Subject: Racing quadcopter for our catalogue

Hello,

We make model aircraft and sell them from a catalogue to flying clubs, college drone courses and small hobby shops. They keep asking for a 5-inch FPV racing quadcopter, complete but for the battery. Their students and members will fly it, crash it and repair it themselves. We plan 1,500 a year.

It must fly on the packs our customers own: four-cell lithium polymer, 14.8 V, 1,500 mAh, 175 g, 75 x 35 x 35 mm, with an XT60 plug. A race lasts three minutes on one pack. It should also carry an action camera of up to 120 g with a clear view ahead. With pack and camera aboard we want thrust of at least six times the weight, and 140 km/h in level flight. Turns and pull-outs load everything aboard at up to 8 g.

Without pack and action camera it should weigh less than 500 g. Propellers fitted, it must lie flat in our 340 x 300 mm carrying case.

It flies outdoors, from damp grass and dusty car parks. A knock of 100 N, up or down, at any rotor's place on the frame must not leave the frame bent. A broken propeller has to be changed between races with one hand tool. Spare propellers have a 5 mm bore. Pilots set the view of the flying camera anywhere from 15 to 40 degrees upward, and want to do so without taking the craft apart. The video aerial should be on an SMA connector, since clubs swap them.

Two limits on our side: we can't work carbon-fibre laminate, and the polycarbonate we mould doesn't fill edges thinner than 1 mm.

Please send us a design we can build.

Regards

**Design reasoning**

**What the brief loads**

The pack and the action camera are 295 g. If the craft comes out near 470 g, the whole is about 765 g, or 7.5 N. Six times that is 45 N, so each rotor must give 11.3 N standing. The frame sees three cases: full thrust at an arm's end, the 100 N knock at the same place, and 8 g on what it carries. That is 13.7 N for the pack and 9.4 N for the action camera.

**Where four discs and a body fit**

A 5-inch disc is 127 mm across. On a 220 mm diagonal, a square layout puts the axes 156 mm apart and leaves 29 mm between the discs, too little for a body that holds cameras at blade height. The body would have to go under the blades, with the pack in their inflow. I stretch the layout sideways instead: 176 mm across and 132 mm fore and aft, still 220 mm on the diagonal. Front and rear discs clear each other by 5 mm. Left and right discs leave 49 mm, and a body 43 mm wide at blade height stands between them with 3 mm to each blade tip. The blades sweep 303 x 259 mm, and the video aerial makes the length about 266 mm.

Those 3 mm govern the frame. The base is one H-shaped plate, 3 mm thick, with arms 18 mm wide and 69 mm from body to motor. A 6 mm slot lightens each arm, so I count 12 mm of width all along it. In 7075-T6 aluminium, 13 N turns the arm's end by FL²/2EI = 13 x 69² / (2 x 71,700 x 27) = 0.016 rad. The blade tip runs 27 mm above the middle of the plate's thickness, so it moves 0.4 mm towards the wall. Phenolic laminate of the same thickness, at about 8 GPa, would move it 3.9 mm, into the wall. At 6 mm it would be stiff enough, but hardly lighter than the aluminium, and it breaks without bending first. Aluminium it is. At the slot's inner end the knock gives 100 x 48 / 18 = 270 MPa, against a yield near 500.

Bolted-on arms would be easier to replace, but they add joints where the bending is greatest. I keep one plate, so a ruined arm costs a base and the work of moving everything to it. Will your clubs take that on? If not, the arms must be bolted. The plate's floor windows stay clear of the strips that join left and right arms.

**Box, pack and cameras**

Above the base the loads are light, so the top plate (1.5 mm), walls (1.5 mm) and camera plate (2 mm) are phenolic laminate. All are routed from sheet, which needs no tooling at 1,500 a year. Tabs locate the walls, and turned 6061 posts with M3 threads carry the plates. The top plate lies 20 mm above the floor and takes the pack on a studded rubber pad under two 20 mm straps. The camera plate lies at 35 mm, about 7 mm above the blades, so an action camera wider than the body can overhang without being struck. That camera moves the balance 11 mm forward; the pack sits 15.5 mm aft and brings back 4 mm. Bare laminate wouldn't hold the action camera, so it sits on a 2 mm rubber pad under a 12 mm strap of its own. The strap passes through two slots in the plate and runs from side to side, clear of the lens. When the craft flies without that camera, the strap must be drawn out of its slots. A turn round pad and plate takes under 100 mm of its 300, and the loose tail would reach the blades.

One side wall serves left and right. Its middle window lets the battery plug's tongue out on the right and gives access to the USB port on the left, where a cloth patch covers it.

The flying camera sits in a bent aluminium bracket and tilts from 10 to 45 degrees. Its pivot lies behind the middle vent of the wall, so a 1.5 mm key reaches the pivot screws from outside. Two more screws run in arc slots, whose ends are the stops. The vent alone would show these only near 25 degrees, so each side wall has an arc slot across it, along the screws' path. Wave washers under all four keep friction on the case.

**Motor and propeller**

For 140 km/h the propeller must advance 39 m/s. At 28,000 rpm, or 467 turns a second, a 3-inch pitch gives only 36 m/s. A 4.5-inch pitch gives 53 m/s and leaves something to pull with.

The motor is wound for 2,580 rpm/V: 38,200 rpm unloaded on 14.8 V, and about 26,500 standing under load. A winding of 1,800 rpm/V would reach that speed only with no load at all. Torque is 0.0037 N m/A x 35 A = 0.13 N m. A stator 22 mm across and 7 mm high gives it; a 5 mm one at the same current and turns gives 0.09. Shaft power is 0.13 x 2,775 rad/s = 360 W. An ideal disc of this size would make about 16 N from that. A good small propeller should reach about 13 N, and a mediocre one 11.

I buy the stators wound, and the magnets and 684 bearings. The motor base, bell, steel ring and shaft are turned. The journal is ground to slide in the bearings, so a rotor comes out by hand once its end screw is off. A silicone pad under each motor is there to reduce the vibration that reaches the gyro.

The propellers are moulded in nylon, because their trailing edge is about 0.45 mm and our polycarbonate doesn't fill that. Two turn each way. All four threads are right-handed, so on the clockwise pair the drive tends to loosen the nut. A flanged M5 lock nut, tightened 1 N m beyond its running torque, presses with about 1 kN. Friction alone then holds 1,000 x 0.2 x 4 mm = 0.8 N m, six times the peak, while the hub is new. Nylon creeps: a third of that force would still hold twice the peak, but how much remains has to be measured.

A moulded nylon guard under each motor carries a landing foot and shields the motor's base and the rotor's lower edge on the outboard side. The same four screws hold guard and motor.

**Current and wires**

Full throttle draws 4 x 35 = 140 A. One four-way controller would put all that heat inside the box. Four single controllers go on the arms, each in a sleeve under cloth tape, in its own propeller's wash. They are more exposed there. Each sends an 18 AWG power pair and a signal pair through a notch in the wall, and three 20 AWG leads to its motor. The flight controller stands on grommets amidships, with a 470 µF capacitor at the inlet. The video transmitter sits in the tail, with a short coax to an SMA socket in the rear wall. There is no fuse, since a cut in flight is a crash; the plug is the isolator. A short left by a repair could start a fire, so a current-limiting lead must come with the craft, for the first plug-in after any repair. It isn't among the parts yet.

**Building and mending it**

Motors are built first, then fixed to the base with pads and guards. Controllers, flight controller and wraps follow, then radio units, camera and posts. The walls drop into their slots, the top plate goes on with its pad and straps, then the short posts and the camera plate with its own pad and strap, the aerial, and last the propellers. The box opens from above. A motor change is slower: the tape comes off, the sleeve is cut and three leads are unsoldered.

**Check against the brief**

- Case, 340 x 300 mm: met, 303 x 266 mm with the aerial on.
- Under 500 g: not shown yet. I specify 470 g, which is my tally with the wires, still to be weighed. It counts the circuit boards I make without their small parts, for which 30 g remain. Those parts must be added up before release.
- Thrust of six times the weight: to be tested. I expect 52 / 7.5 = 6.9, but only 44 / 7.5 = 5.9 with a mediocre propeller, which would miss; the blades must then be reshaped.
- 140 km/h: to be tested. The pitch allows it; drag with an action camera is unknown.
- Three-minute race: missed. A mean of 450 W for three minutes takes 22.5 Wh and the pack holds 22.2. Using four fifths of it gives about 2 min 20 s. Pilots must fly more gently or fit a larger pack. A full race takes 22.5 / 0.8 / 14.8 = 1.9 Ah, nearly 50 g heavier. At 8.0 N the thrust is then 6.5 times the weight, but only 5.5 with a mediocre propeller: will you accept that, or the shorter race?
- 8 g on pack and camera: to be tested. The plates are lightly stressed: on its posts alone the top one sees 13.7 x 92.5 / 4 / 14.8 = 21 MPa, against about 100. But the straps' grip is unproven, on the pack and on the action camera alike.
- Clear view for the action camera: missed at speed. Straight ahead, nothing stands more than 2 mm above its plate. A wide lens will see the front blades low in the picture. But the plate is level and the craft races nose-down, so at speed the camera looks at the ground. It needs a wedge under it, still to be designed.
- 100 N knock: met by the base, 270 MPa against about 500. The arm springs far enough that a blade tip may brush the wall meanwhile.
- Propeller change: met, one 8 mm spanner, with the other hand holding the blades, then the bell once the hub is loose.
- Camera, 15 to 40 degrees: met with 10 to 45. A 1.5 mm key reaches all four screws from outside at any tilt, through the vent and the arc slot across it.
- XT60, SMA and 5 mm propeller bore: met. The 35 mm pack fits too, between strap sides 35.7 mm apart.
- Damp and dust: to be tested. The bearings have shields only. The speed controllers are sealed in their sleeves, but the other boards sit in a box with open vents and windows. Those need a conformal coating once their leads are soldered, with their sockets masked; the build order doesn't include it so far.

Two more weak spots are my own choices. The receiver's aerial lies close under a metal plate, with only its ends out in the open, so radio range needs a test. A lost link drops the craft on whoever is below, so the aerial must first move clear of metal and blades. That need is missed. Blades pass on both sides of the body, the pack and the action camera fill its top, and the video aerial has the tail. A mast that clears them all and survives a landing upside down has still to be worked out. And the XT60 is good for 60 A lasting: the race mean of 30 A is easy, but 140 A must stay a burst.

**A weak radio link**

The model that follows still has the receiver's aerial under its base plate. That holds up its release.

design.py (build123d, millimetres) builds the pieces and their assembly, and ends with product, the parts list, where each made piece names the folder of its shop programs. Its other words: bodies: what moves as one, the first standing still; joins: how the copies of a body hold; joints: a tree, each at 0 in the pose drawn; holds_by: the pair that keeps a setting, or hand, or load; flexible: thin and springy; stops: copies that meet at the end of a range; cables: drawn only; order: each copy with the way it comes from, and how far; show: about six seconds of the product at work; in_place: wound, tied or threaded where it sits; carries: the load of its use; yearly: how many are made in a year; spec: the ratings, loads, sizes and flows of such a product; drives: what moves each axis; tools: tool points with their payload; balances: it walks, flies, swims or balances. Part 1 of 2:

FILE: design.py
"""5-inch FPV racing quadcopter. The nose points to -y, the craft's left is +x."""
import math

from build123d import *


UP = (Align.CENTER, Align.CENTER, Align.MIN)
DOWN = (Align.CENTER, Align.CENTER, Align.MAX)
SIDES = (1, -1)

# Rotor axes: front left, front right, rear right, rear left
MOTOR_X, MOTOR_Y, ARM_SWEEP = 88, 66, 15
CORNERS = [(1, -1), (-1, -1), (-1, 1), (1, 1)]
ROTORS = ["front left", "front right", "rear right", "rear left"]
BLADE_ANGLES = [81, 96, 262, 280]

# Levels
FOOT_H, GUARD_FLOOR = 17.5, 2.5
BASE_T, TOP_T, WALL_T, DECK_T = 3, 1.5, 1.5, 2  # the deck is the action camera plate
POST_H, NOSE_POST_H = 20, 35
SHORT_POST_H = NOSE_POST_H - POST_H - TOP_T
BASE_Z = FOOT_H + GUARD_FLOOR
FLOOR_Z = BASE_Z + BASE_T
TOP_Z = FLOOR_Z + POST_H
DECK_Z = FLOOR_Z + NOSE_POST_H

# Fuselage
HALF_W, EAR_W, NOSE_Y, TAIL_Y, TAIL_R = 21.5, 23, -99.5, 81.5, 11
STEP_Y = -59.5  # the top plate starts here, and the walls rise ahead of it
WALL_X = HALF_W - WALL_T / 2
WALL_NOSE_Y, WALL_FOOT_Y, WALL_END_Y = -97, -93.5, 71.5
REAR_WALL_Y, REAR_WALL_W = 76, 36
TAB_L, TAB_PLAY, RELIEF_R = 8, 0.2, 0.8
NOSE_TAB_Y, MID_TAB_Y, TAIL_TAB_Y = -80, -34, 60
POST_X, NOSE_POST_Y, DECK_POST_Y, MID_POST_Y = 17.25, -90, -55, -21.5
NOSE_POSTS = [(s * POST_X, NOSE_POST_Y) for s in SIDES]
DECK_POSTS = [(s * POST_X, DECK_POST_Y) for s in SIDES]
TOP_POSTS = [(s * x, y) for x, y in ((POST_X, MID_POST_Y), (14.5, 71)) for s in SIDES]
POST_D, POST_WAIST, POST_COLLAR, POST_TAP, POST_DRILL, STUD_L = 5, 4.5, 3, 7.5, 9, 6.5
SINK, POINT = 0.15, 0.3  # countersink of a tapped hole; a drill's point, in diameters
M3_HOLE, M2_HOLE = 3.2, 2.2
NOTCH_Y, NOTCH_W, NOTCH_H = 48, 11, 8
WINDOW_W, WINDOW_H = 24, 15
FLOOR_WINDOWS = [(-64, 24, 9), (-29, 26, 18), (-11.5, 22, 12), (12, 22, 18), (66.5, 21, 12)]  # y, width, length; clear of the arms' cross members
DECK_BEVEL = 0.4
VENT_Y, VENT_Z, VENT_PITCH, VENT_L, VENT_W, VENT_SLANT = -78.8, 19, 8.4, 19.5, 2, 64
SMA_H, SMA_D, SMA_L = 11.5, 6.35, 12  # SMA, 1/4-36
STRAP_YS, STRAP_W, STRAP_T, STRAP_X = (-0.5, 28.5), 20, 1.5, 18.6
DECK_GRIP_Y, DECK_STRAP_W, DECK_PAD = -67, 12, (34, 15, 2)  # the action camera's strap and pad; the pad is thicker than the screw heads
PAD_Y, PAD_L, PAD_W, PAD_T, PAD_R = 15.5, 57, 35, 1.5, 2
GRIP_D, GRIP_H, GRIP_DIMPLE, GRIP_PITCH, GRIP_COUNT = 3.2, 0.5, 1.4, 4.3, (8, 13)  # ring studs that hold the pack clear of the screw heads
PATCH_L, PATCH_W, PATCH_R = 32, 15.5, 0.5

# Arm tip and guard: u runs outward along the arm, v across it
ARM_HALF = 9
TIP = [(-13.3, ARM_HALF, 4), (-3.5, 14.6, 9), (7.7, 14.6, 1.5), (15.1, 7.9, 1.5)]  # u, v, corner radius
MOUNT_RS = (8, 9.5)  # 16 x 19 motor cross
MOUNTS = [(MOUNT_RS[k % 2], 45 + 90 * k) for k in range(4)]
SHAFT_HOLE, GUARD_HOLE = 7, 3.4
ARM_SLOT_U, ARM_SLOT_L, ARM_SLOT_W = -34, 34, 6  # under the tape
GUARD_H, GUARD_WALL, GUARD_PLAY, GUARD_BACK, GUARD_PART, DRAFT = 12.5, 1.7, 0.2, -14.6, 0.8, 1
FOOT_U, FOOT_T, FOOT_R, FOOT_WALL = -12.4, 4, 3.5, 2.2
SOFT_T, SOFT_LOBE, SOFT_HOLE, WASHER_T = 1, 4.6, 3.1, 0.5
SOFT_SQUEEZE = 0.2  # how far the motor's screws draw it into its pad

# Motor, from the underside of its base
MOTOR_Z = FLOOR_Z + SOFT_T - SOFT_SQUEEZE
LOBE_H, LOBE_W, FLANGE_D = 3.5, 5.6, 13
TUBE_D, TUBE_H, WEB_D = 11, 13.5, 7.8
BEARING_D, BEARING_W, BEARING_ZS, SEAT_D = 9, 4, (2.5, 9.5), 8.99  # 684ZZ in N7 seats
STATOR_D, STATOR_H, STATOR_Z, TEETH, TOOTH_W, END_TURN = 22, 7, 5.8, 12, 1.8, 1.5
POLES, AIR_GAP, GLUE, MAGNET_W = 14, 0.25, 0.04, 4.5
COMB_H, COMB_SLOT = 1.5, MAGNET_W + 0.05  # fingers of the bell that space the magnets
SERRATIONS, SERRATION_W, SERRATION_H, SERRATION_R = 12, 1, 0.3, 3.9  # on the propeller's seat
RING_D, RING_BORE, RING_Z, RING_TOP = 28, 26, 4.8, 14.5
BELL_ROOM_D, BELL_ROOF, BELL_RIM, BELL_CONE, BOSS_D, BELL_TOP = 24, 15, 15.6, 17.8, 11, 19.5
BELL_WINDOWS, BELL_WINDOW_D, BELL_WINDOW_R, BELL_PHASE = 6, 5.2, 9, -2
JOURNAL_D = 3.99
SHAFT_Z, SHAFT_TOP, SHAFT_PRESS = 2.4, 34.3, 5.03
STEP_D, COLLAR_D, COLLAR_Z, THREAD_Z = 5.4, 7, 14, 24.5
END_TAP, END_DRILL, TOP_BORE_D, TOP_BORE_H = 5.5, 6.7, 2, 16

# Propeller 5 x 4.5 x 3: the camber adds about 4 degrees to the chord's angle, which gives that pitch at three quarters of the radius
HUB_D, HUB_H, HUB_BORE, BLADES = 13.4, 7.2, 5.05, 3
CAMBER, TRAILING_EDGE = 0.04, 0.45
# Rows: radius, leading edge y and z, chord, angle, thickness
BLADE = [(4, 4.4, 5.2, 9, 24, 3.4), (9, 6.8, 6.1, 13.6, 24, 2.4), (14, 7.6, 7, 16.3, 24, 2.1), (21, 7.8, 7.5, 17.5, 24, 1.9), (30, 7.8, 7.4, 17.3, 22, 1.7),
         (39, 7.2, 7.2, 15.5, 19, 1.5), (48, 6, 7, 12.6, 16.5, 1.3), (55, 3.9, 6.4, 9.7, 14.5, 1.1), (60, 0.9, 5.7, 6.4, 13.5, 0.9), (63.3, -2.5, 4.8, 2.8, 13, 0.7)]
CHORD_STATIONS = (0, 0.15, 0.3, 0.5, 0.7, 0.85, 1)  # square roots of the way along the chord

# Speed controller on the arm
ESC_U, ESC_L, ESC_W, ESC_T, ESC_UNDER = -42, 41, 13.6, 1.6, 1.25
ESC_OVER = (2, 1.7)  # room over the board at the battery's leads and at the motor's
SLEEVE_L, SLEEVE_T, SHRINK, TAPE_T, FOAM_T = ESC_L + 3, 0.25, 0.06, 0.5, 1
ESC_Z = TAPE_T + SLEEVE_T + ESC_UNDER
ESC_IN_X, ESC_IN_Y, ESC_OUT_X, ESC_OUT_Y, SIGNAL_Y = 3.1 - ESC_L / 2, 4, ESC_L / 2 - 2.7, 4.4, 0.75
WRAP_T, WRAP_LAP, WRAP_PITCH = 0.45, 0.3, 9.5
WRAP_TURNS = [-58 + k * WRAP_PITCH for k in range(4)]
WRAP = [(-63, 10.4, 6, 4.5), (-60, 9, 6, 4), (-20, 9, 5.6, 4), (-17.5, 9, 4.6, 4.2), (-15, 9, 3.8, 3.6)]  # inside: u, half width, height, shoulder radius

FC_W, FC_T, FC_LIFT, STACK = 37, 2, 4, 30.5
FC_Z = FLOOR_Z + FC_LIFT
STACK_HOLES = [(s * STACK / 2, t * STACK / 2) for s in SIDES for t in SIDES]
GROMMET_D, GROMMET_NECK, GROMMET_CAP, NUT_H = 6, 4, 1, 2.4
CUP_D, CUP_H, CUP_FLOOR = 7.2, 2.7, 1  # washers under the screws' heads
PLUG_X, PLUG_PITCH, PLUG_PIN, PLUG_Z, PLUG_H, SEAL_H = -27.5, 7.2, 4.2, 11.5, 16, 4.5  # XT60
TONGUE_X, TONGUE_W, TONGUE_R = -31.5, 18, 4
PLUG_PINS = {"plus": (PLUG_X, PLUG_PITCH / 2), "minus": (PLUG_X, -PLUG_PITCH / 2)}  # XT60: plus at the square end, aft; minus at the keyed end
CAP_X, CAP_Y, CAP_D, CAP_L, CAP_PITCH, CAP_LEG_Y, CAP_LIFT = -13.4, -1.5, 8, 20, 3.5, 10, 0.4
CAP_LEGS = [(CAP_X + s * CAP_PITCH / 2, CAP_LEG_Y) for s in SIDES]
FEED_X, FEED_Y, FEED_GAP, FEED_HOLE, SIGNAL_PAD_Y = 7.8, 15.6, 2.2, 2.2, 12.4
EDGE_PAD_Y, INNER_PAD_Y, PAD_PITCH = 16.2, 13, 1.6
VTX_Y, VTX_SIZE, RX_Y, RX_SIZE, BUZZER_Y = 53, (22, 36, 5), 27, (18, 11, 3), -44
VTX_TAPE_YS = (VTX_Y - 12, VTX_Y + 2)  # its tail lies over a window, for cooling
AERIAL_Y, AERIAL_DROP, AERIAL_HALF, AERIAL_TUBE_L, COAX_Y = -1.5, 2.8, 30.5, 9, 12

# Camera: its own y runs backward along the optical axis, from the pivot
# The pivot lies behind the middle vent, and the lock screw behind the arc slot across it: a 1.5 mm key reaches both at any tilt
CAM_Y, CAM_H, CAM_TILT, CAM_RANGE = VENT_Y, VENT_Z, 25, (10, 45)
CAM_W, CAM_BACK, CAM_SEAM, CAM_FACE, CAM_NECK, LENS_FRONT, LENS_D = 26, 9.5, 5.5, -3.5, -9, -18.5, 17
LOCK_RING_D, LOCK_RING_H, LOCK_RING_FLUTES = 14.4, 2, 36
BRACKET_Y, BRACKET_T, BRACKET_W, BRACKET_H, BRACKET_R, BRACKET_HOLE_X = -75.5, 2, 13, 30.5, 2, 7
LOCK_R, WAVE_T = 7, 0.5
CLIP_Y, CLIP_SIZE, CLIP_CHANNEL = -44.75, (8, 5, 3), (4.6, 1.2)  # holds the camera's leads under the top plate

# Video antenna, along +y from the mouth of its plug
ANTENNA_Y, PLUG_NUT_L, STEM_D, STEM_RUN, STEM_R, STEM_BEND, STEM_END, HEAD_D, HEAD_H = 83, 8, 4.2, 20, 18, 44, 6.5, 16.5, 12.7


def polar(r, angle):
    return r * math.cos(math.radians(angle)), r * math.sin(math.radians(angle))


def arm_place(sx, sy, z=FLOOR_Z):
    """The frame of an arm: origin on the rotor axis, x outward along the arm."""
    return Location((sx * MOTOR_X, sy * MOTOR_Y, z), sy * ARM_SWEEP if sx > 0 else 180 - sy * ARM_SWEEP)


def rounded(corners):
    """A face through (x, y, radius) corners."""
    points, bends = [Vector(c[:2]) for c in corners], []
    for k, (p, (*_, r)) in enumerate(zip(points, corners)):
        back, on = (points[k - 1] - p).normalized(), (points[(k + 1) % len(points)] - p).normalized()
        half = math.radians(back.get_angle(on)) / 2
        reach = r / math.tan(half)
        bends.append((p + back * reach, p + (back + on).normalized() * (r / math.sin(half) - r), p + on * reach) if r else (p,))
    arcs = [Edge.make_three_point_arc(*b) for b in bends if len(b) == 3]
    lines = [Edge.make_line(a[-1], b[0]) for a, b in zip(bends, bends[1:] + bends[:1]) if (a[-1] - b[0]).length > 1e-6]
    face = Face(Wire(arcs + lines))
    return face if face.normal_at().Z > 0 else -face


def both_sides(half):
    """Corners of the +x half, followed by their mirror images."""
    return half + [(-x, y, r) for x, y, r in reversed(half)]


def ear(y, half=6):
    """Corners of the widening that encloses a tab's slot, going aft."""
    return [(HALF_W, y - half - 2, 2), (EAR_W, y - half, 2), (EAR_W, y + half, 2), (HALF_W, y + half + 2, 2)]


def tab_slots(ys, rear=False):
    """The slots for the walls' tabs."""
    length, width = TAB_L + WALL_T - TAB_PLAY, WALL_T + TAB_PLAY
    slots = [Location((s * WALL_X, y), 90) for s in SIDES for y in ys] + [Location((0, REAR_WALL_Y))] * rear
    with BuildSketch(mode=Mode.PRIVATE) as sketch:
        with Locations(slots):
            SlotOverall(length, width)
    return sketch.sketch_local


def revolved(points):
    """The section (r, z) of a turned piece, in the plane XZ."""
    return Plane.XZ * rounded([(r, z, rest[0] if rest else 0) for r, z, *rest in points])



def arm_corners(sy, front_x, rear_x, front_r, rear_r):
    """Corners of one +x arm going aft, from the body's edge round the tip and back."""
    place = arm_place(1, sy, 0)
    root = lambda x, v: (x - MOTOR_X + sy * v * math.sin(math.radians(ARM_SWEEP))) / math.cos(math.radians(ARM_SWEEP))
    local = [(root(front_x, -ARM_HALF), -ARM_HALF, front_r), *[(u, -v, r) for u, v, r in TIP], *reversed(TIP), (root(rear_x, ARM_HALF), ARM_HALF, rear_r)]
    return [(*tuple((place * Pos(u, v)).position)[:2], r) for u, v, r in local]


def mount_slots():
    with BuildSketch(mode=Mode.PRIVATE) as sketch:
        with PolarLocations(sum(MOUNT_RS) / 2, 4, 45):
            SlotCenterToCenter(MOUNT_RS[1] - MOUNT_RS[0], M3_HOLE)
        Circle(SHAFT_HOLE / 2)
    return sketch.sketch_local


def guard_holes():
    with BuildSketch(mode=Mode.PRIVATE) as sketch:
        with Locations([polar(*m) for m in MOUNTS]):
            Circle(GUARD_HOLE / 2)
        Circle(SHAFT_HOLE / 2)
    return sketch.sketch_local


def make_base_plate():
    half = [(15.5, NOSE_Y, 2), (18, -95.5, 2), (HALF_W, -94, 2), *ear(NOSE_TAB_Y), *arm_corners(-1, HALF_W, EAR_W, 4, 9),
            *ear(MID_TAB_Y, 7)[2:], *arm_corners(1, HALF_W, EAR_W, 11, 3), *ear(TAIL_TAB_Y)[2:], (HALF_W, TAIL_Y, TAIL_R)]
    with BuildPart() as plate:
        with BuildSketch():
            add(rounded(both_sides(half)))
            with Locations([arm_place(*c, 0) for c in CORNERS]):
                add(mount_slots(), mode=Mode.SUBTRACT)
                with Locations((ARM_SLOT_U, 0)):
                    SlotOverall(ARM_SLOT_L, ARM_SLOT_W, mode=Mode.SUBTRACT)
            add(tab_slots((NOSE_TAB_Y, MID_TAB_Y, TAIL_TAB_Y), rear=True), mode=Mode.SUBTRACT)
            with Locations([(s * 9, -87.5) for s in SIDES]):
                SlotOverall(10.5, 1.7, mode=Mode.SUBTRACT)
            for y, width, length in FLOOR_WINDOWS:
                with Locations((0, y)):
                    RectangleRounded(width, length, 3, mode=Mode.SUBTRACT)
            with Locations(NOSE_POSTS + DECK_POSTS + TOP_POSTS + STACK_HOLES):
                Circle(M3_HOLE / 2, mode=Mode.SUBTRACT)
            with Locations([(s * BRACKET_HOLE_X, BRACKET_Y) for s in SIDES]):
                Circle(M2_HOLE / 2, mode=Mode.SUBTRACT)
        extrude(amount=BASE_T)
    return plate.part


def make_top_plate():
    half = [(HALF_W, STEP_Y + TAB_PLAY, 3), *ear(MID_TAB_Y), *ear(TAIL_TAB_Y), (HALF_W, TAIL_Y, TAIL_R)]
    with BuildPart() as plate:
        with BuildSketch():
            add(rounded(both_sides(half)))
            add(tab_slots((MID_TAB_Y, TAIL_TAB_Y), rear=True), mode=Mode.SUBTRACT)
            with Locations((0, -23.3), (0, 55.3)):
                RectangleRounded(21, 4.5, 0.9, mode=Mode.SUBTRACT)
            with Locations((0, -51), (0, -38.5), (6, 70), (-6, 70)):
                Circle(3.5, mode=Mode.SUBTRACT)
            with Locations([(s * x, y) for x, y in ((14.5, -38), (17, 48)) for s in SIDES]):
                Circle(M2_HOLE / 2, mode=Mode.SUBTRACT)
            with Locations([(s * STRAP_X, y) for s in SIDES for y in STRAP_YS]):
                SlotOverall(STRAP_W + 2, STRAP_T + 0.3, rotation=90, mode=Mode.SUBTRACT)
            with Locations(DECK_POSTS + TOP_POSTS):
                Circle(M3_HOLE / 2, mode=Mode.SUBTRACT)
        extrude(amount=TOP_T)
    return plate.part


def make_camera_plate():
    half = [(12, -75.5, 3), (12, -94.5, 4.5), (HALF_W, -94.5, 4.5), *ear(NOSE_TAB_Y), (HALF_W, -51, 4), (8, -51, 6)]
    with BuildPart() as plate:
        with BuildSketch():
            add(rounded(half + [(0, -55, 8)] + both_sides(half)[len(half):]))
            add(tab_slots((NOSE_TAB_Y,)), mode=Mode.SUBTRACT)
            with Locations([(s * STRAP_X, DECK_GRIP_Y) for s in SIDES]):
                SlotOverall(DECK_STRAP_W + 2, STRAP_T + 0.3, rotation=90, mode=Mode.SUBTRACT)
            with Locations(NOSE_POSTS + DECK_POSTS):
                Circle(M3_HOLE / 2, mode=Mode.SUBTRACT)
        extrude(amount=DECK_T)
        chamfer(plate.faces().sort_by(Axis.Z)[-1].outer_wire().edges(), DECK_BEVEL)
    return plate.part


def with_tabs(outline, tabs):
    """Adds tabs (place, edge, height) to a wall's outline, with a cutter relief at each root."""
    with BuildSketch(mode=Mode.PRIVATE) as sketch:
        add(outline)
        for at, edge, height in tabs:
            with Locations((at, edge + height / 2)):
                Rectangle(TAB_L, abs(height))
            with Locations([(at + s * (TAB_L / 2 + RELIEF_R), edge) for s in SIDES]):
                Circle(RELIEF_R, mode=Mode.SUBTRACT)
    return sketch.sketch_local


def make_side_wall():
    """Flat: x is the craft's y, y the height above the base."""
    outline = [(WALL_FOOT_Y, 0, 0), (-WINDOW_W / 2, 0, 0), (-WINDOW_W / 2, WINDOW_H, 1), (WINDOW_W / 2, WINDOW_H, 1), (WINDOW_W / 2, 0, 0),
               (WALL_END_Y, 0, 0), (WALL_END_Y, POST_H, 0), (STEP_Y, POST_H, 1), (STEP_Y, NOSE_POST_H, 1), (WALL_FOOT_Y, NOSE_POST_H, 1),
               (WALL_NOSE_Y, 28, 4), (WALL_NOSE_Y, 7, 4)]
    tabs = [(y, 0, TAB_PLAY - BASE_T) for y in (NOSE_TAB_Y, MID_TAB_Y, TAIL_TAB_Y)]
    tabs += [(MID_TAB_Y, POST_H, TOP_T), (TAIL_TAB_Y, POST_H, TOP_T), (NOSE_TAB_Y, NOSE_POST_H, DECK_T - TAB_PLAY)]
    with BuildPart() as wall:
        with BuildSketch():
            add(with_tabs(rounded(outline), tabs))
            with Locations([(s * NOTCH_Y, 0) for s in SIDES]):
                SlotOverall(2 * NOTCH_H, NOTCH_W, rotation=90, mode=Mode.SUBTRACT)
            with Locations((VENT_Y, VENT_Z)), GridLocations(VENT_PITCH, 0, 3, 1):
                SlotOverall(VENT_L, VENT_W, rotation=VENT_SLANT, mode=Mode.SUBTRACT)
            with Locations((CAM_Y, CAM_H)):
                add(lock_slot(), mode=Mode.SUBTRACT)  # lets the key reach the camera's lock screw at any tilt
            with Locations([(y, POST_H - 2.4) for y in STRAP_YS]):
                SlotOverall(STRAP_W + 1, 1.6, mode=Mode.SUBTRACT)
            with Locations((-78.5, NOSE_POST_H - 2.5)):
                Circle(M2_HOLE / 2, mode=Mode.SUBTRACT)
        extrude(amount=WALL_T)
    return wall.part


def make_rear_wall():
    outline = [(s * REAR_WALL_W / 2, z, 0) for s, z in ((-1, 0), (1, 0), (1, POST_H), (-1, POST_H))]
    with BuildPart() as wall:
        with BuildSketch():
            add(with_tabs(rounded(outline), [(0, 0, TAB_PLAY - BASE_T), (0, POST_H, TOP_T)]))
            for tip in (9.3, 15):  # chevron vents
                for s in SIDES:
                    for t in SIDES:
                        with Locations(Location((s * tip, SMA_H), 90 * t + 32 * s * t) * Pos(3.3, 0)):
                            SlotCenterToCenter(6.6, 1.6, mode=Mode.SUBTRACT)
            with Locations((0, SMA_H)):
                Circle(3.25, mode=Mode.SUBTRACT)
            with Locations([(s * 5.7, SMA_H) for s in SIDES]):
                Circle(M2_HOLE / 2, mode=Mode.SUBTRACT)
        extrude(amount=WALL_T)
    return wall.part


def post_side(height):
    """The outside of a post from foot to top: a collar at each end of a slimmer waist."""
    r, w = POST_D / 2, POST_WAIST / 2
    return [(r - 0.2, 0), (r, 0.2), (r, POST_COLLAR), (w, POST_COLLAR + 1), (w, height - POST_COLLAR - 1), (r, height - POST_COLLAR), (r, height - 0.2), (r - 0.2, height)]


def tapped(mouth, way, d=3, core=2.5, thread=POST_TAP, depth=POST_DRILL):
    """The section of a blind tapped hole, from its countersunk mouth to the drill's point."""
    return [(d / 2 + SINK, mouth), (d / 2, mouth + way * SINK), (d / 2, mouth + way * thread), (core / 2, mouth + way * thread),
            (core / 2, mouth + way * depth), (0, mouth + way * (depth + POINT * core))]


def post(height):
    keep = 4 if height < 2 * (POST_DRILL + 2) else 6  # a short one is drilled through
    with BuildPart() as part:
        revolve(revolved(post_side(height) + tapped(height, -1)[:keep] + tapped(0, 1)[:keep][::-1]), Axis.Z)
    return part.part


def make_nose_post():
    return post(NOSE_POST_H)


def make_inner_post():
    return post(POST_H)


STUD = [(1.1, -STUD_L), (1.5, 0.4 - STUD_L), (1.5, -TOP_T), (1.15, -TOP_T), (1.15, 0)]  # M3 with its relief


def make_short_post():
    with BuildPart() as part:
        revolve(revolved([(0, -STUD_L)] + STUD + post_side(SHORT_POST_H) + tapped(SHORT_POST_H, -1)), Axis.Z)
    return part.part


def tip_outline(grow, back):
    """The arm tip's outline, grown all round and cut off at u = back."""
    half = [(-30, ARM_HALF, 0), *TIP]
    with BuildSketch(mode=Mode.PRIVATE) as sketch:
        add(rounded(half + [(u, -v, r) for u, v, r in reversed(half)]))
        offset(amount=grow)
        split(bisect_by=Plane.YZ.offset(back))
    return sketch.sketch_local


def foot_outline(inset, top):
    """The V of the foot across the arm, drawn in by inset."""
    lean = math.radians(22)
    apex = -FOOT_H - FOOT_R / math.sin(lean) + FOOT_R + inset / math.sin(lean)
    half = (top - apex) * math.tan(lean)
    return rounded([(-half, top, 0.8 * bool(inset)), (0, apex, FOOT_R - inset), (half, top, 0.8 * bool(inset))])


def foot_window(reach):
    """What the side core takes out of the foot; it draws inboard by reach."""
    return extrude(Plane.YZ.offset(FOOT_U + FOOT_T / 2 + 1) * foot_outline(FOOT_WALL, -0.6), -reach, taper=-DRAFT)


def make_motor_guard():
    outer = tip_outline(GUARD_PLAY + GUARD_WALL, GUARD_BACK)
    low, lean = GUARD_FLOOR + BASE_T, FOOT_H * math.tan(math.radians(DRAFT))
    with BuildPart() as foot:
        extrude(Plane.YZ.offset(FOOT_U) * foot_outline(0, 0), FOOT_T, both=True)
        wedge = [(FOOT_U + s * (FOOT_T / 2 - k * lean), -k * FOOT_H, 0) for s, k in ((-1, 0), (-1, 1), (1, 1), (1, 0))]
        extrude(Plane.XZ * rounded(wedge), 20, both=True, mode=Mode.INTERSECT)
        add(foot_window(FOOT_T + 2), mode=Mode.SUBTRACT)
    with BuildPart() as guard:
        extrude(Pos(Z=GUARD_PART) * outer, GUARD_H - GUARD_PART, taper=DRAFT)
        extrude(Pos(Z=GUARD_PART) * outer, -GUARD_PART, taper=20)
        extrude(Pos(Z=GUARD_FLOOR) * tip_outline(GUARD_PLAY, GUARD_BACK - 3), GUARD_H, taper=-DRAFT, mode=Mode.SUBTRACT)
        step = [(GUARD_BACK - 1, low, 0), (-0.5, low, 0), (1.5, GUARD_H, 0), (GUARD_BACK - 1, GUARD_H, 0)]
        extrude(Plane.XZ * rounded(step), 20, both=True, mode=Mode.SUBTRACT)
        extrude(guard_holes(), GUARD_FLOOR, mode=Mode.SUBTRACT)
        add(foot.part)
    return guard.part


def make_battery_pad():
    with BuildPart() as pad:
        with BuildSketch():
            RectangleRounded(PAD_W, PAD_L, PAD_R)
        extrude(amount=PAD_T)
        with Locations((0, 0, PAD_T)), GridLocations(GRIP_PITCH, GRIP_PITCH, *GRIP_COUNT):
            Cone(GRIP_D / 2, GRIP_D / 2 - GRIP_H / 2, GRIP_H, align=UP)
            Cone(GRIP_DIMPLE / 2, GRIP_DIMPLE / 2 + GRIP_H / 4, GRIP_H, align=UP, mode=Mode.SUBTRACT)
    return pad.part


def make_port_patch():
    with BuildPart() as patch:
        with BuildSketch():
            RectangleRounded(PATCH_L, PATCH_W, PATCH_R)
        extrude(amount=TAPE_T)
    return patch.part


STRAP_LOOP = [(STRAP_T / 2 - STRAP_X, -TOP_T, 0), (STRAP_X - STRAP_T / 2, -TOP_T, 0), (STRAP_X - STRAP_T / 2, 4, 20), (20, 31, 8), (1.5, 33.5, 18),
              (-20, 15.5, 16), (STRAP_T / 2 - STRAP_X, 3, 10)]  # its inside; z = 0 is the top plate's upper face
BUCKLE, BUCKLE_SPAN = Location((23.4, 0, 16), (0, 15, 0)), 8


def make_strap(width=STRAP_W):
    """A loop through a plate, with the buckle on its left side and the tail laid back over it."""
    with BuildPart() as strap:
        with BuildSketch(Plane.XZ):
            add(rounded(STRAP_LOOP))
            offset(amount=2 * STRAP_T)
            split(bisect_by=Plane.YZ.offset(11), keep=Keep.BOTTOM)
            add(rounded([(8, 33, 0), (21, 32, 12), (25.6, 19, 0), (27.3, 19.5, 0), (22, 34.4, 13), (8, 35.4, 0)]))
        extrude(amount=width / 2, both=True)
        with BuildSketch(Plane.YZ), Locations((0, 40)):
            RectangleRounded(width + 0.2, 46, width / 2 - 1)  # the tail ends in a half round
        extrude(amount=30, both=True, mode=Mode.INTERSECT)
        with BuildSketch(Plane.XZ):
            add(rounded(STRAP_LOOP))
            offset(amount=STRAP_T)
        extrude(amount=width / 2, both=True)
        with Locations([BUCKLE * Pos(-0.4, 0, s * BUCKLE_SPAN / 2) for s in SIDES]):
            Cylinder(3.2, width - 0.2, rotation=(90, 0, 0))  # webbing round the buckle's bars
        with BuildSketch(Plane.XZ):
            add(rounded(STRAP_LOOP))
        extrude(amount=STRAP_W, both=True, mode=Mode.SUBTRACT)
        with Locations([BUCKLE * Pos(0, s * (width / 2 + 1.2)) for s in SIDES]):
            add(buckle_cheek())
    return strap.part


def buckle_cheek():
    with BuildPart(mode=Mode.PRIVATE) as cheek:
        with BuildSketch(Plane.XZ):
            SlotOverall(BUCKLE_SPAN + 5.5, 4.6, rotation=90)
        extrude(amount=1.5, both=True)
        fillet(cheek.edges().filter_by(Plane.XZ), 1)
    return cheek.part


def wrap_section(u, skin):
    """The tape's section at u, skin outside what it is wound on."""
    a, b = next((a, b) for a, b in zip(WRAP, WRAP[1:]) if u <= b[0])
    half, top, shoulder = (p + (q - p) * (u - a[0]) / (b[0] - a[0]) + skin for p, q in zip(a[1:], b[1:]))
    return Plane.YZ.offset(u) * rounded(both_sides([(half, -BASE_T - skin, skin), (half, top, shoulder)]))


def make_arm_wrap():
    """Cloth tape, each turn lapping the one before."""
    with BuildPart() as wrap:
        loft([wrap_section(row[0], WRAP_T) for row in WRAP], ruled=True)
        for u in WRAP_TURNS:
            loft([wrap_section(u, WRAP_T + WRAP_LAP), wrap_section(u + WRAP_PITCH - 1, WRAP_T - WRAP_LAP / 2)], ruled=True)
        loft([wrap_section(row[0], 0) for row in WRAP], ruled=True, mode=Mode.SUBTRACT)
    return wrap.part


# ---- Motor and propeller

def cross(half, waist):
    """Corners of four round-ended lobes over the mounting holes."""
    reach = MOUNT_RS[1] + half
    lobe = [(reach, -half, half), (reach, half, half), (half, half, waist)]
    return [(*tuple((Rot(Z=angle) * Pos(x, y)).position)[:2], r) for _, angle in MOUNTS for x, y, r in lobe]


SOFT_OUTLINE, SOFT_CENTRE = cross(SOFT_LOBE, 2), 6.6


def make_soft_pad():
    with BuildPart() as pad:
        with BuildSketch():
            add(rounded(SOFT_OUTLINE))
            Circle(SOFT_CENTRE / 2, mode=Mode.SUBTRACT)
            with Locations([polar(*m) for m in MOUNTS]):
                Circle(SOFT_HOLE / 2, mode=Mode.SUBTRACT)
        extrude(amount=SOFT_T)
    return pad.part


LEAD = 0.3  # lead-in of seats and spigots
BASE_TUBE = [(TUBE_D / 2 - LEAD, TUBE_H), (TUBE_D / 2, TUBE_H - LEAD), (TUBE_D / 2, STATOR_Z), (FLANGE_D / 2, STATOR_Z), (FLANGE_D / 2, LOBE_H)]
LOWER_SEAT = [(SEAT_D / 2 + LEAD, 0), (SEAT_D / 2, LEAD), (SEAT_D / 2, BEARING_ZS[0] + BEARING_W), (WEB_D / 2, BEARING_ZS[0] + BEARING_W)]
UPPER_SEAT = [(SEAT_D / 2 + LEAD, TUBE_H), (SEAT_D / 2, TUBE_H - LEAD), (SEAT_D / 2, BEARING_ZS[1]), (WEB_D / 2, BEARING_ZS[1])]


def base_flange():
    with BuildSketch(mode=Mode.PRIVATE) as sketch:
        add(rounded(cross(LOBE_W / 2, 0)))
        Circle(FLANGE_D / 2 + 0.5)
        fillet([v for v in sketch.vertices() if abs(math.hypot(v.X, v.Y) - FLANGE_D / 2 - 0.5) < 0.01 and abs(v.X * v.Y) > 1], 2.2)
    return sketch.sketch_local.face()


def make_motor_base():
    with BuildPart() as base:
        extrude(base_flange(), LOBE_H)
        revolve(revolved([(0, TUBE_H), *BASE_TUBE, (0, LOBE_H)]), Axis.Z)
        revolve(revolved([(0, 0), *LOWER_SEAT, *UPPER_SEAT[::-1], (0, TUBE_H)]), Axis.Z, mode=Mode.SUBTRACT)
        with Locations([polar(*m) for m in MOUNTS]):
            Cylinder(1.5, LOBE_H, align=UP, mode=Mode.SUBTRACT)
    return base.part


def make_stator():
    with BuildPart() as stack:
        with BuildSketch():
            Circle(STATOR_D / 2)
            Circle(STATOR_D / 2 - 0.7, mode=Mode.SUBTRACT)
            with PolarLocations(STATOR_D / 2, TEETH, 180 / TEETH):
                Rectangle(3, 1.4, mode=Mode.SUBTRACT)
            with PolarLocations(8.4, TEETH):
                Rectangle(4.4, TOOTH_W)
            Circle(6.8)
            Circle(TUBE_D / 2 + GLUE / 2, mode=Mode.SUBTRACT)
        extrude(amount=STATOR_H)
    return stack.part


def make_winding():
    with BuildPart() as coil:
        for r, width, over in ((7, 3.4, END_TURN - 0.4), (9.9, 4.9, END_TURN)):
            with BuildSketch(Plane.YZ.offset(r)), Locations((0, STATOR_H / 2)):
                RectangleRounded(width, STATOR_H + 2 * over, 1.4)
        loft()
        Box(STATOR_D, TOOTH_W, STATOR_H, align=UP, mode=Mode.SUBTRACT)
    with BuildPart() as winding:
        with PolarLocations(0, TEETH):
            add(coil.part)
        revolve(revolved([(7.2, -0.9), (8, -0.9), (8, -0.3), (7.2, -0.3)]), Axis.Z)  # links between the coils
    return winding.part


def make_magnet():
    inner, outer = STATOR_D / 2 + AIR_GAP, RING_BORE / 2 - GLUE / 2
    with BuildPart() as magnet:
        with BuildSketch():
            Circle(outer)
            Circle(inner, mode=Mode.SUBTRACT)
            Rectangle(RING_D, MAGNET_W, align=(Align.MIN, Align.CENTER), mode=Mode.INTERSECT)
        extrude(amount=STATOR_H)
    return magnet.part


def make_rotor_ring():
    r, bore = RING_D / 2, RING_BORE / 2
    with BuildPart() as ring:
        revolve(revolved([(bore, RING_Z), (r - LEAD, RING_Z), (r, RING_Z + LEAD), (r, RING_TOP), (bore + LEAD, RING_TOP), (bore, RING_TOP - LEAD)]), Axis.Z)
    return ring.part


BELL_FOOT, BELL_BORE = STATOR_Z + STATOR_H - COMB_H, 5
BELL_CROWN = [(BOSS_D / 2, BELL_TOP), (BOSS_D / 2, BELL_CONE + 0.7), (BOSS_D / 2 + 0.7, BELL_CONE), (RING_D / 2 - 0.7, BELL_RIM), (RING_D / 2, BELL_RIM - 0.7)]
BELL_SPIGOT = [((RING_BORE - GLUE) / 2, BELL_FOOT), ((RING_BORE - GLUE) / 2, RING_TOP), (RING_D / 2, RING_TOP)]


def make_bell():
    """The spigot ends in a comb, each of whose slots sets and stops one magnet. The propeller's seat is serrated."""
    room, bore = BELL_ROOM_D / 2, BELL_BORE / 2
    inside = [(room, BELL_FOOT), (room, BELL_ROOF), (bore + LEAD, BELL_ROOF), (bore, BELL_ROOF + LEAD), (bore, BELL_TOP)]
    with BuildPart() as bell:
        revolve(revolved(BELL_CROWN + BELL_SPIGOT[::-1] + inside), Axis.Z)
        with PolarLocations(BELL_WINDOW_R, BELL_WINDOWS):
            Cylinder(BELL_WINDOW_D / 2, BELL_TOP, align=UP, mode=Mode.SUBTRACT)
        with BuildSketch(Plane.XY.offset(BELL_FOOT)), PolarLocations(room, POLES):
            Rectangle(4, COMB_SLOT)
        extrude(amount=COMB_H, mode=Mode.SUBTRACT)
        with BuildSketch(Plane.XY.offset(BELL_TOP)), PolarLocations(BOSS_D / 2, SERRATIONS):
            SlotCenterToCenter(BOSS_D - 2 * SERRATION_R, SERRATION_W)
        extrude(amount=-SERRATION_H, mode=Mode.SUBTRACT)
    return bell.part


SHAFT_LOWER = [(JOURNAL_D / 2 - LEAD, SHAFT_Z), (JOURNAL_D / 2, SHAFT_Z + LEAD), (JOURNAL_D / 2, TUBE_H), (STEP_D / 2, TUBE_H), (STEP_D / 2, COLLAR_Z), (COLLAR_D / 2, COLLAR_Z)]
SHAFT_UPPER = [(2, SHAFT_TOP), (2.5, SHAFT_TOP - 0.5), (2.5, BELL_TOP - LEAD), (SHAFT_PRESS / 2, BELL_TOP - 2 * LEAD), (SHAFT_PRESS / 2, BELL_ROOF), (COLLAR_D / 2, BELL_ROOF)]


def make_shaft():
    """Journal, collar, press seat in the bell, and the propeller's seat with its M5 thread."""
    hollow = [(TOP_BORE_D / 2, SHAFT_TOP), (TOP_BORE_D / 2, SHAFT_TOP - TOP_BORE_H), (0, SHAFT_TOP - TOP_BORE_H - POINT * TOP_BORE_D)]
    with BuildPart() as shaft:
        revolve(revolved(SHAFT_LOWER + SHAFT_UPPER[::-1] + hollow + tapped(SHAFT_Z, 1, 2, 1.6, END_TAP, END_DRILL)[::-1]), Axis.Z)
    return shaft.part


def blade_point(row, hand, t, rise=0):
    """The point at t along the chord from the leading edge, rise above the camber line."""
    r, lead, lead_z, chord, angle, _ = row
    width, drop = polar(chord, angle)
    return r, hand * (lead - width * t), lead_z - drop * t + 4 * CAMBER * chord * t * (1 - t) + rise


def blade_section(row, hand):
    """A NACA four-digit section: one curve from the trailing edge over the back, round the nose and along the face."""
    half = lambda t: (row[5] - 0.3 * TRAILING_EDGE) * (1.4845 * t ** 0.5 - 0.63 * t - 1.758 * t ** 2 + 1.4215 * t ** 3 - 0.518 * t ** 4) + t * TRAILING_EDGE / 2
    stations = [-s for s in CHORD_STATIONS[:0:-1]] + list(CHORD_STATIONS)
    skin = [blade_point(row, hand, s * s, -math.copysign(half(s * s), s)) for s in stations]
    return Face(Wire([Edge.make_spline(skin, parameters=stations), Edge.make_line(skin[-1], skin[0])]))


def propeller(hand):
    """hand 1 turns anticlockwise seen from above, -1 clockwise."""
    lean, bore = HUB_H * math.tan(math.radians(DRAFT / 2)), HUB_BORE / 2
    with BuildPart() as blade:
        loft([blade_section(row, hand) for row in BLADE])
    with BuildPart() as prop:
        revolve(revolved([(bore, LEAD), (bore + LEAD, 0), (HUB_D / 2, 0), (HUB_D / 2 - lean, HUB_H, 0.6), (bore, HUB_H)]), Axis.Z)
        with PolarLocations(0, BLADES):
            add(blade.part)
        with BuildSketch(), PolarLocations(4.7, BLADES, 180 / BLADES):  # cored pockets under the hub
            SlotOverall(3.6, 1.7, rotation=90)
        extrude(amount=HUB_H - 2.4, taper=DRAFT, mode=Mode.SUBTRACT)
    return prop.part


def make_propeller_ccw():
    return propeller(1)


def make_propeller_cw():
    return propeller(-1)


# ---- Boards and their mounts

def make_speed_controller():
    with BuildPart() as board:
        with BuildSketch():
            RectangleRounded(ESC_L, ESC_W, 1)
        extrude(amount=ESC_T)
    return board.part


def sleeve_section(x, over, half, skin):
    return Plane.YZ.offset(x) * rounded(both_sides([(half, -ESC_UNDER - skin, 0.5 + skin), (half, ESC_T + over + skin, over + skin)]))


def make_sleeve():
    """Covers the whole board and its soldered joints."""
    # Its lining of adhesive closes both ends round the leads; they are drawn open
    ends = list(zip((-SLEEVE_L / 2, SLEEVE_L / 2), ESC_OVER))
    with BuildPart() as sleeve:
        loft([sleeve_section(*end, ESC_W / 2 + SLEEVE_T, SLEEVE_T) for end in ends], ruled=True)
        loft([sleeve_section(*end, (ESC_W - SHRINK) / 2, 0) for end in ends], ruled=True, mode=Mode.SUBTRACT)
    return sleeve.part


def tape(length, width, thickness):
    with BuildPart() as piece:
        Box(length, width, thickness, align=UP)
    return piece.part


def make_controller_tape():
    return tape(ESC_L, ESC_W - 1, TAPE_T)


def make_foam_tape():
    return tape(RX_SIZE[0], RX_SIZE[1] - 1, FOAM_T)


def make_action_camera_pad():
    return tape(*DECK_PAD)


FEED_PADS = {(sx, sy, pole): (sx * FEED_X - pole * sy * FEED_GAP, sy * FEED_Y) for sx, sy in CORNERS for pole in SIDES}


def make_flight_controller():
    h, r, t = FC_W / 2, (FC_W - STACK) / 2, TONGUE_W / 2
    with BuildPart() as board:
        with BuildSketch():
            add(rounded([(h, -h, r), (h, h, r), (-h, h, r), (-h, t, 1.5), (TONGUE_X, t, TONGUE_R), (TONGUE_X, -t, TONGUE_R), (-h, -t, 1.5), (-h, -h, r)]))
            for places, d in ((STACK_HOLES, GROMMET_NECK), (list(PLUG_PINS.values()), PLUG_PIN + 0.2), (CAP_LEGS, 0.8), (list(FEED_PADS.values()), FEED_HOLE)):
                with Locations(places):
                    Circle(d / 2, mode=Mode.SUBTRACT)
        extrude(amount=FC_T)
    return board.part


def make_grommet():
    r, neck, low, top = GROMMET_D / 2, GROMMET_NECK / 2, NUT_H - FC_LIFT, FC_T + GROMMET_CAP
    with BuildPart() as grommet:
        revolve(revolved([(1.55, low), (r, low), (r, 0), (neck, 0), (neck, FC_T), (r, FC_T), (r, top), (1.55, top)]), Axis.Z)
    return grommet.part


def plug_outline(grow):
    """XT60: 15.6 x 8.1, with two corners cut as its key at the minus end, which points forward."""
    w, l, key = 4.05 + grow, 7.8 + grow, 2.4
    return rounded(both_sides([(w - key, -l, 0.5), (w, key - l, 0.5), (w, l, 0.5)]))


def make_battery_plug():
    with BuildPart() as plug:
        extrude(Pos(Z=PLUG_Z) * plug_outline(0), PLUG_H)
        extrude(Pos(Z=PLUG_Z + PLUG_H) * plug_outline(-0.7), -7.5, mode=Mode.SUBTRACT)
        with GridLocations(0, PLUG_PITCH, 1, 2):
            Cylinder(PLUG_PIN / 2, PLUG_Z + PLUG_H, align=UP, mode=Mode.SUBTRACT)
        with Locations([(s * 4.05, 1, PLUG_Z + 1.2 + k) for s in SIDES for k in range(3)]):
            Box(0.6, 11, 0.5, mode=Mode.SUBTRACT)  # finger grip
    return plug.part


def make_plug_sheath():
    with BuildPart() as sheath:
        extrude(Pos(Z=SEAL_H) * plug_outline(-0.4), PLUG_Z - SEAL_H)
        extrude(Pos(Z=SEAL_H + 1) * plug_outline(-1.2), PLUG_Z - SEAL_H - 2, mode=Mode.SUBTRACT)
        with GridLocations(0, PLUG_PITCH, 1, 2):
            Cylinder(PLUG_PIN / 2, PLUG_Z, align=UP, mode=Mode.SUBTRACT)
    return sheath.part


def make_plug_seal():
    """Sealant over the contacts' joints, from the tongue up to the sheath."""
    with BuildPart() as seal:
        for z, length, width, corner in ((0, TONGUE_W - 0.6, 7.6, 3.7), (SEAL_H / 2, TONGUE_W - 1, 7.6, 3), (SEAL_H, 15.2, 7.4, 1)):
            with BuildSketch(Plane.XY.offset(z)):
                RectangleRounded(width, length, corner)
        loft()
        with GridLocations(0, PLUG_PITCH, 1, 2):
            Cylinder(PLUG_PIN / 2, SEAL_H, align=UP, mode=Mode.SUBTRACT)
    return seal.part


def make_plug_contact():
    # The contact and the short 12 AWG stub that ties it to the board are drawn as one pin
    r, root, top = PLUG_PIN / 2, PLUG_Z + PLUG_H - 7.5, PLUG_Z + PLUG_H - 0.5
    with BuildPart() as pin:
        revolve(revolved([(0, -FC_T - 0.5), (r, -FC_T - 0.5), (r, root), (1.75, root), (1.75, top, 0.8), (0.8, top), (0.8, root + 1), (0, root + 1)]), Axis.Z)
        with Locations((0, 0, top)):
            Box(0.4, PLUG_PIN, 5, align=DOWN, mode=Mode.SUBTRACT)
            Box(PLUG_PIN, 0.4, 5, align=DOWN, mode=Mode.SUBTRACT)
    return pin.part


def make_capacitor():
    reach, axis = CAP_LEG_Y - CAP_Y, CAP_LIFT + CAP_D / 2
    with BuildPart() as cap:
        with Locations((0, 0, axis)):
            Cylinder(CAP_D / 2, CAP_L, rotation=(90, 0, 0))
        fillet(cap.edges().filter_by(GeomType.CIRCLE), 0.6)
        for s in SIDES:
            x = s * CAP_PITCH / 2
            with BuildLine():
                FilletPolyline((x, CAP_L / 2 - 1, axis), (x, reach, axis), (x, reach, -FC_T - 0.5), radius=0.9)
            with BuildSketch(Plane((x, CAP_L / 2 - 1, axis), z_dir=(0, 1, 0))):
                Circle(0.3)
            sweep()
    return cap.part


def make_capacitor_bed():
    # Sealant that bonds the can to the board, so that its leads carry no load
    with BuildPart() as bed:
        Box(CAP_D - 2, CAP_L - 4, 2, align=UP)
        with Locations((0, 0, CAP_LIFT + CAP_D / 2)):
            Cylinder(CAP_D / 2, CAP_L, rotation=(90, 0, 0), mode=Mode.SUBTRACT)
    return bed.part


def make_video_transmitter():
    w, l, h = VTX_SIZE
    with BuildPart() as unit:
        Box(w, l, 1.2, align=UP)
        with Locations((0, 2.5, 0)):
            Box(w - 2, l - 8, h, align=UP)  # screening can
        with Locations((0, 2.5 - l / 2, 0)):
            Box(9, 4.5, h, align=UP)  # lead socket
    return unit.part


def make_receiver():
    w, l, h = RX_SIZE
    with BuildPart() as unit:
        Box(w, l, h, align=UP)
        fillet(unit.edges().filter_by(Axis.X), 1)
    return unit.part


def make_buzzer():
    with BuildPart() as buzzer:
        Cylinder(4.5, 5.5, align=UP)
        with Locations((0, 0, 5.5)):
            Hole(1, 2)
    return buzzer.part


def make_aerial():
    with BuildPart() as aerial:
        with Locations((0, 0, 0)):
            Box(12, 7, AERIAL_DROP + 1.4, align=DOWN)
        fillet(aerial.edges().filter_by(Axis.Z), 2)
        with Locations((0, 0, -AERIAL_DROP)):
            Cylinder(0.75, 2 * AERIAL_HALF, rotation=(0, 90, 0))
    return aerial.part


def make_aerial_tube():
    with BuildPart() as tube:
        revolve(revolved([(0, 0), (0.77, 0), (0.77, -AERIAL_TUBE_L), (1.4, -AERIAL_TUBE_L), (1.4, 0.8, 0.9), (0, 0.8)]), Axis.Z)
    return tube.part


# ---- Camera

LOCK_AT = (0, LOCK_R)


CREASE = [(8.2, CAM_NECK + 1.4, 0), (15.3, CAM_FACE - 1.1, 0), (15.3, CAM_NECK, 0), (8.2, CAM_NECK, 0)]


def make_camera():
    with BuildPart() as case:
        with BuildSketch(Plane.XZ.offset(-CAM_BACK)):
            RectangleRounded(CAM_W, CAM_W, 3)
        extrude(amount=CAM_BACK - CAM_FACE)
        fillet(case.edges().group_by(Axis.Y)[-1], 1.5)
        with BuildSketch(Plane.XZ.offset(-CAM_SEAM)):  # seam of the back cover
            Rectangle(CAM_W + 1, CAM_W + 1)
            RectangleRounded(CAM_W - 0.6, CAM_W - 0.6, 2.7, mode=Mode.SUBTRACT)
        extrude(amount=0.3, mode=Mode.SUBTRACT)
        for y, width, corner in ((CAM_FACE, CAM_W, 3), (CAM_FACE - 1.5, CAM_W - 2, 3.5), (CAM_NECK + 1, 15.5, 7.2)):
            with BuildSketch(Plane.XZ.offset(-y)):
                RectangleRounded(width, width, corner)
        loft(ruled=True)
        for k in range(4):  # a crease down each corner
            add(Rot(Y=45 + 90 * k) * extrude(rounded(CREASE), 0.3, both=True, mode=Mode.PRIVATE), mode=Mode.SUBTRACT)
        with BuildSketch(Plane.XZ.offset(-CAM_NECK)):
            Circle(7.5)
        extrude(amount=-1)
        with BuildSketch(Plane.XZ.offset(-CAM_NECK)):
            Circle(6)  # M12 x 0.5 lens mount
        extrude(amount=-7, mode=Mode.SUBTRACT)
        with Locations([(s * (CAM_W / 2 - 2), *at) for s in SIDES for at in ((0, 0), LOCK_AT)]):
            Cylinder(1, 4, rotation=(0, 90, 0), mode=Mode.SUBTRACT)
    return case.part

def make_lens():
    """Along z from the camera's neck: the fluted lock ring, the hood, and the stops behind the glass."""
    r, front, ring_r = LENS_D / 2, CAM_NECK - LENS_FRONT, LOCK_RING_D / 2
    stops = [(6.6, front - 1.5), (3.6, front - 1.5), (3.2, front - 2.1), (2.2, front - 2.1), (1.8, front - 2.7), (1, front - 2.7), (1, front - 4), (0, front - 4)]
    with BuildPart() as lens:
        revolve(revolved([(0, -6), (6, -6), (6, 0), (ring_r, 0), (ring_r, LOCK_RING_H), (6, LOCK_RING_H), (6, 3.5), (7, 3.5), (r, 5), (r, front, 0.6), (6.6, front), *stops]), Axis.Z)
        with PolarLocations(ring_r, LOCK_RING_FLUTES):
            Box(0.5, 0.5, LOCK_RING_H, rotation=(0, 0, 45), align=UP, mode=Mode.SUBTRACT)
    return lens.part


def make_lens_glass():
    with BuildPart() as glass:
        with BuildSketch(Plane.XZ):
            with BuildLine():
                Polyline((0, 2), (0, 0), (6.6, 0), (6.6, 0.9))
                TangentArc((0, 2), (6.6, 0.9), tangent=(1, 0))
            make_face()
        revolve(axis=Axis.Z)
    return glass.part


PIVOT = (CAM_Y - BRACKET_Y, CAM_H)  # in the bracket's cheek


def lock_slot():
    """The arc in which the lock screw runs, about the pivot."""
    slack = math.degrees((M2_HOLE - 2) / 2 / LOCK_R)
    with BuildSketch(mode=Mode.PRIVATE) as sketch:
        SlotArc(Edge.make_circle(LOCK_R, start_angle=90 - CAM_RANGE[1] + slack, end_angle=90 - CAM_RANGE[0] - slack), M2_HOLE)
    return sketch.sketch_local


def make_camera_bracket():
    inner, outer = CAM_W / 2, CAM_W / 2 + BRACKET_T
    section = [(inner, BRACKET_T, BRACKET_R), (inner, BRACKET_H, 0), (outer, BRACKET_H, 0), (outer, 0, BRACKET_R + BRACKET_T)]
    with BuildPart() as bracket:
        extrude(Plane.XZ * rounded(both_sides(section)), BRACKET_W / 2, both=True)
        with BuildSketch(Plane.YZ):
            SlotOverall(2 * BRACKET_H, BRACKET_W, rotation=90)
            with Locations(PIVOT):
                Circle(M2_HOLE / 2, mode=Mode.SUBTRACT)
                add(lock_slot(), mode=Mode.SUBTRACT)
        extrude(amount=outer, both=True, mode=Mode.INTERSECT)
        with GridLocations(2 * BRACKET_HOLE_X, 0, 2, 1):
            Cylinder(1, BRACKET_T, align=UP, mode=Mode.SUBTRACT)
    return bracket.part


# ---- Video antenna: these stand along z, and lie along +y in the craft

def hexagon(across, height, bore):
    """A nut blank on z = 0, chamfered at both ends."""
    r, c = across / 2, 0.09 * across
    with BuildPart(mode=Mode.PRIVATE) as nut:
        with BuildSketch():
            RegularPolygon(r, 6, major_radius=False)
        extrude(amount=height)
        revolve(revolved([(bore / 2, 0), (r, 0), (r + c, 0.6 * c), (r + c, height - 0.6 * c), (r, height), (bore / 2, height)]), Axis.Z, mode=Mode.INTERSECT)
    return nut.part


def make_sma_socket():
    """z = 0 is the rear wall's inner face."""
    with BuildPart() as socket:
        with Locations((0, 0, -2)):
            add(hexagon(8, 2, 2))
        revolve(revolved([(0, -7), (1.6, -7), (1.6, -2), (SMA_D / 2, -2), (SMA_D / 2, SMA_L - 1), (2.7, SMA_L - 1), (2.7, SMA_L), (0, SMA_L)]), Axis.Z)
    return socket.part


def make_sma_nut():
    with BuildPart() as nut:
        Cylinder(4.7, 0.6, align=UP)
        with Locations((0, 0, 0.6)):
            add(hexagon(8, 1.8, 2))
        Cylinder(SMA_D / 2, 3, align=UP, mode=Mode.SUBTRACT)
    return nut.part


SMA_GRIP = REAR_WALL_Y - WALL_T / 2 + SMA_L - ANTENNA_Y


def make_antenna_plug():
    with BuildPart() as plug:
        Cylinder(3.9, 2, align=UP)
        with Locations((0, 0, 2)):
            add(hexagon(8, PLUG_NUT_L - 2, 2))
            Cylinder(2, PLUG_NUT_L - 2, align=UP)
        Cylinder(SMA_D / 2, SMA_GRIP, align=UP, mode=Mode.SUBTRACT)
    return plug.part


STEM_TIP = Pos(0, -STEM_R, STEM_RUN) * Rot(X=STEM_BEND) * Pos(0, STEM_R, STEM_END)


def make_antenna_stem():
    with BuildPart() as stem:
        sleeves = [(0, PLUG_NUT_L), (3, PLUG_NUT_L), (3, 17), (2.6, 18), (2.6, STEM_RUN), (0, STEM_RUN)]
        revolve(revolved(sleeves), Axis.Z)
        bend = Axis((0, -STEM_R, STEM_RUN), (1, 0, 0))
        for d, angle in ((5.2, 16), (STEM_D, STEM_BEND)):
            with BuildSketch(Plane.XY.offset(STEM_RUN)):
                Circle(d / 2)
            revolve(axis=bend, revolution_arc=angle)
        with Locations(STEM_TIP):
            Cylinder(STEM_D / 2, STEM_END, align=DOWN)
    return stem.part


def make_antenna_head():
    r, top = HEAD_D / 2, 2.5 + HEAD_H
    with BuildPart() as head:
        revolve(revolved([(0, 0), (3, 0, 0.5), (3, 2.5), (r, 2.5, 1.8), (r, top, 1.5), (0, top)]), Axis.Z)
    return head.part


# ---- Standard parts

def button_screw(length):
    """ISO 7380 M3."""
    with BuildPart() as screw:
        with BuildSketch(Plane.XZ):
            with BuildLine():
                Polyline((1.2, 1.65), (0, 1.65), (0, -length), (1.15, -length), (1.5, 0.35 - length), (1.5, 0), (2.85, 0), (2.85, 0.25))
                RadiusArc((2.85, 0.25), (1.2, 1.65), -3.2)
            make_face()
        revolve(axis=Axis.Z)
        with BuildSketch(Plane.XY.offset(1.65)):
            RegularPolygon(1, 6, major_radius=False)
        extrude(amount=-1.1, mode=Mode.SUBTRACT)
    return screw.part


def make_frame_screw():
    return button_screw(8)


def make_motor_screw():
    return button_screw(10)


def make_stack_screw():
    return button_screw(16)


def make_small_screw():
    """ISO 4762 M2 x 5."""
    with BuildPart() as screw:
        revolve(revolved([(0, -5), (0.75, -5), (1, -4.75), (1, 0), (1.9, 0), (1.9, 1.8), (1.75, 2), (0, 2)]), Axis.Z)
        with BuildSketch(Plane.XY.offset(2)):
            RegularPolygon(0.75, 6, major_radius=False)
        extrude(amount=-1, mode=Mode.SUBTRACT)
    return screw.part


def ring(bore, outside, height):
    with BuildPart() as part:
        Cylinder(outside / 2, height, align=UP)
        Cylinder(bore / 2, height, align=UP, mode=Mode.SUBTRACT)
    return part.part


def make_shaft_washer():
    return ring(2.2, 5, 0.3)


def make_motor_washer():
    return ring(M3_HOLE, 7, WASHER_T)


def make_cup_washer():
    r, bore = CUP_D / 2, M3_HOLE / 2
    with BuildPart() as washer:
        revolve(revolved([(bore, 0), (r, 0), (r, CUP_H, 0.4), (3, CUP_H), (3, CUP_FLOOR), (bore, CUP_FLOOR)]), Axis.Z)
    return washer.part


def make_wave_washer():
    # Waved to 1 mm when free; drawn as a flat ring of its squeezed height
    return ring(2.2, 5, WAVE_T)


def make_lead_clip():
    with BuildPart() as clip:
        with BuildSketch(Plane.XZ), Locations((0, -CLIP_SIZE[2] / 2)):
            RectangleRounded(CLIP_SIZE[0], CLIP_SIZE[2], 0.5)
            Rectangle(*CLIP_CHANNEL, mode=Mode.SUBTRACT)
            Rectangle(0.8, CLIP_SIZE[2], align=(Align.CENTER, Align.MAX), mode=Mode.SUBTRACT)  # the leads are pushed in through this slit
        extrude(amount=CLIP_SIZE[1] / 2, both=True)
    return clip.part


def make_bearing_inner():
    return ring(4, 5.6, BEARING_W)


def make_bearing_outer():
    with BuildPart() as outer:
        r, w = BEARING_D / 2, BEARING_W
        revolve(revolved([(3.7, 0), (r, 0), (r, w), (3.7, w), (3.7, w - 0.3), (2.85, w - 0.3), (2.85, 0.3), (3.7, 0.3)]), Axis.Z)
    return outer.part


def make_stack_nut():
    with BuildPart() as nut:
        add(hexagon(5.5, NUT_H, 3))
    return nut.part


def make_stack_lock_nut():
    """ISO 10511 M3."""
    with BuildPart() as nut:
        add(hexagon(5.5, NUT_H, 3))
        revolve(revolved([(1.5, NUT_H), (2.6, NUT_H), (2.6, 4, 0.5), (1.5, 4)]), Axis.Z)
    return nut.part


def make_propeller_nut():
    """DIN 6926 M5."""
    with BuildPart() as nut:
        with Locations((0, 0, 0.8)):
            add(hexagon(8, 4.4, 5))
        revolve(revolved([(2.5, 0.5), (3.4, 0), (5.9, 0), (5.9, 0.9), (3.9, 1.9), (3.9, 7.1, 0.9), (2.9, 7.1), (2.9, 6.6), (2.5, 6.6)]), Axis.Z)
    return nut.part


# ---- Places

FLIP = Rot(X=180)
ARMS = [arm_place(*c) for c in CORNERS]
MOTORS = [arm_place(*c, MOTOR_Z) for c in CORNERS]
BELLS = [Location(m.position, BELL_PHASE) for m in MOTORS]
PROPS = [Location(m.position + (0, 0, BELL_TOP), a) for m, a in zip(MOTORS, BLADE_ANGLES)]
CAMERA = Location((0, CAM_Y, FLOOR_Z + CAM_H), (-CAM_TILT, 0, 0))
LENS = CAMERA * Location((0, CAM_NECK, 0), (90, 0, 0))
CHEEKS = [CAMERA * Location((s * (CAM_W / 2 + BRACKET_T), *at), (0, 90 * s, 0)) for at in ((0, 0), LOCK_AT) for s in SIDES]
AFT = lambda y: Location((0, y, FLOOR_Z + SMA_H), (-90, 0, 0))
ALONG = lambda x, z=FLOOR_Z: Plane.YZ.offset(x).location * Pos(0, z)
PLUG, CAPACITOR = Pos(PLUG_X, 0, FC_Z + FC_T), Pos(CAP_X, CAP_Y, FC_Z + FC_T)
UNDER_GUARDS = [arm_place(*c, FOOT_H) * Pos(*polar(*m)) * FLIP for c in CORNERS for m in MOUNTS]
STRAPS = [Pos(0, y, TOP_Z + TOP_T) for y in STRAP_YS]

if __name__ == "__main__":
    side_wall, nose_post, inner_post, short_post = make_side_wall(), make_nose_post(), make_inner_post(), make_short_post()
    guard, soft_pad, motor_base, stator, winding = make_motor_guard(), make_soft_pad(), make_motor_base(), make_stator(), make_winding()
    bell, rotor_ring, magnet, shaft = make_bell(), make_rotor_ring(), make_magnet(), make_shaft()
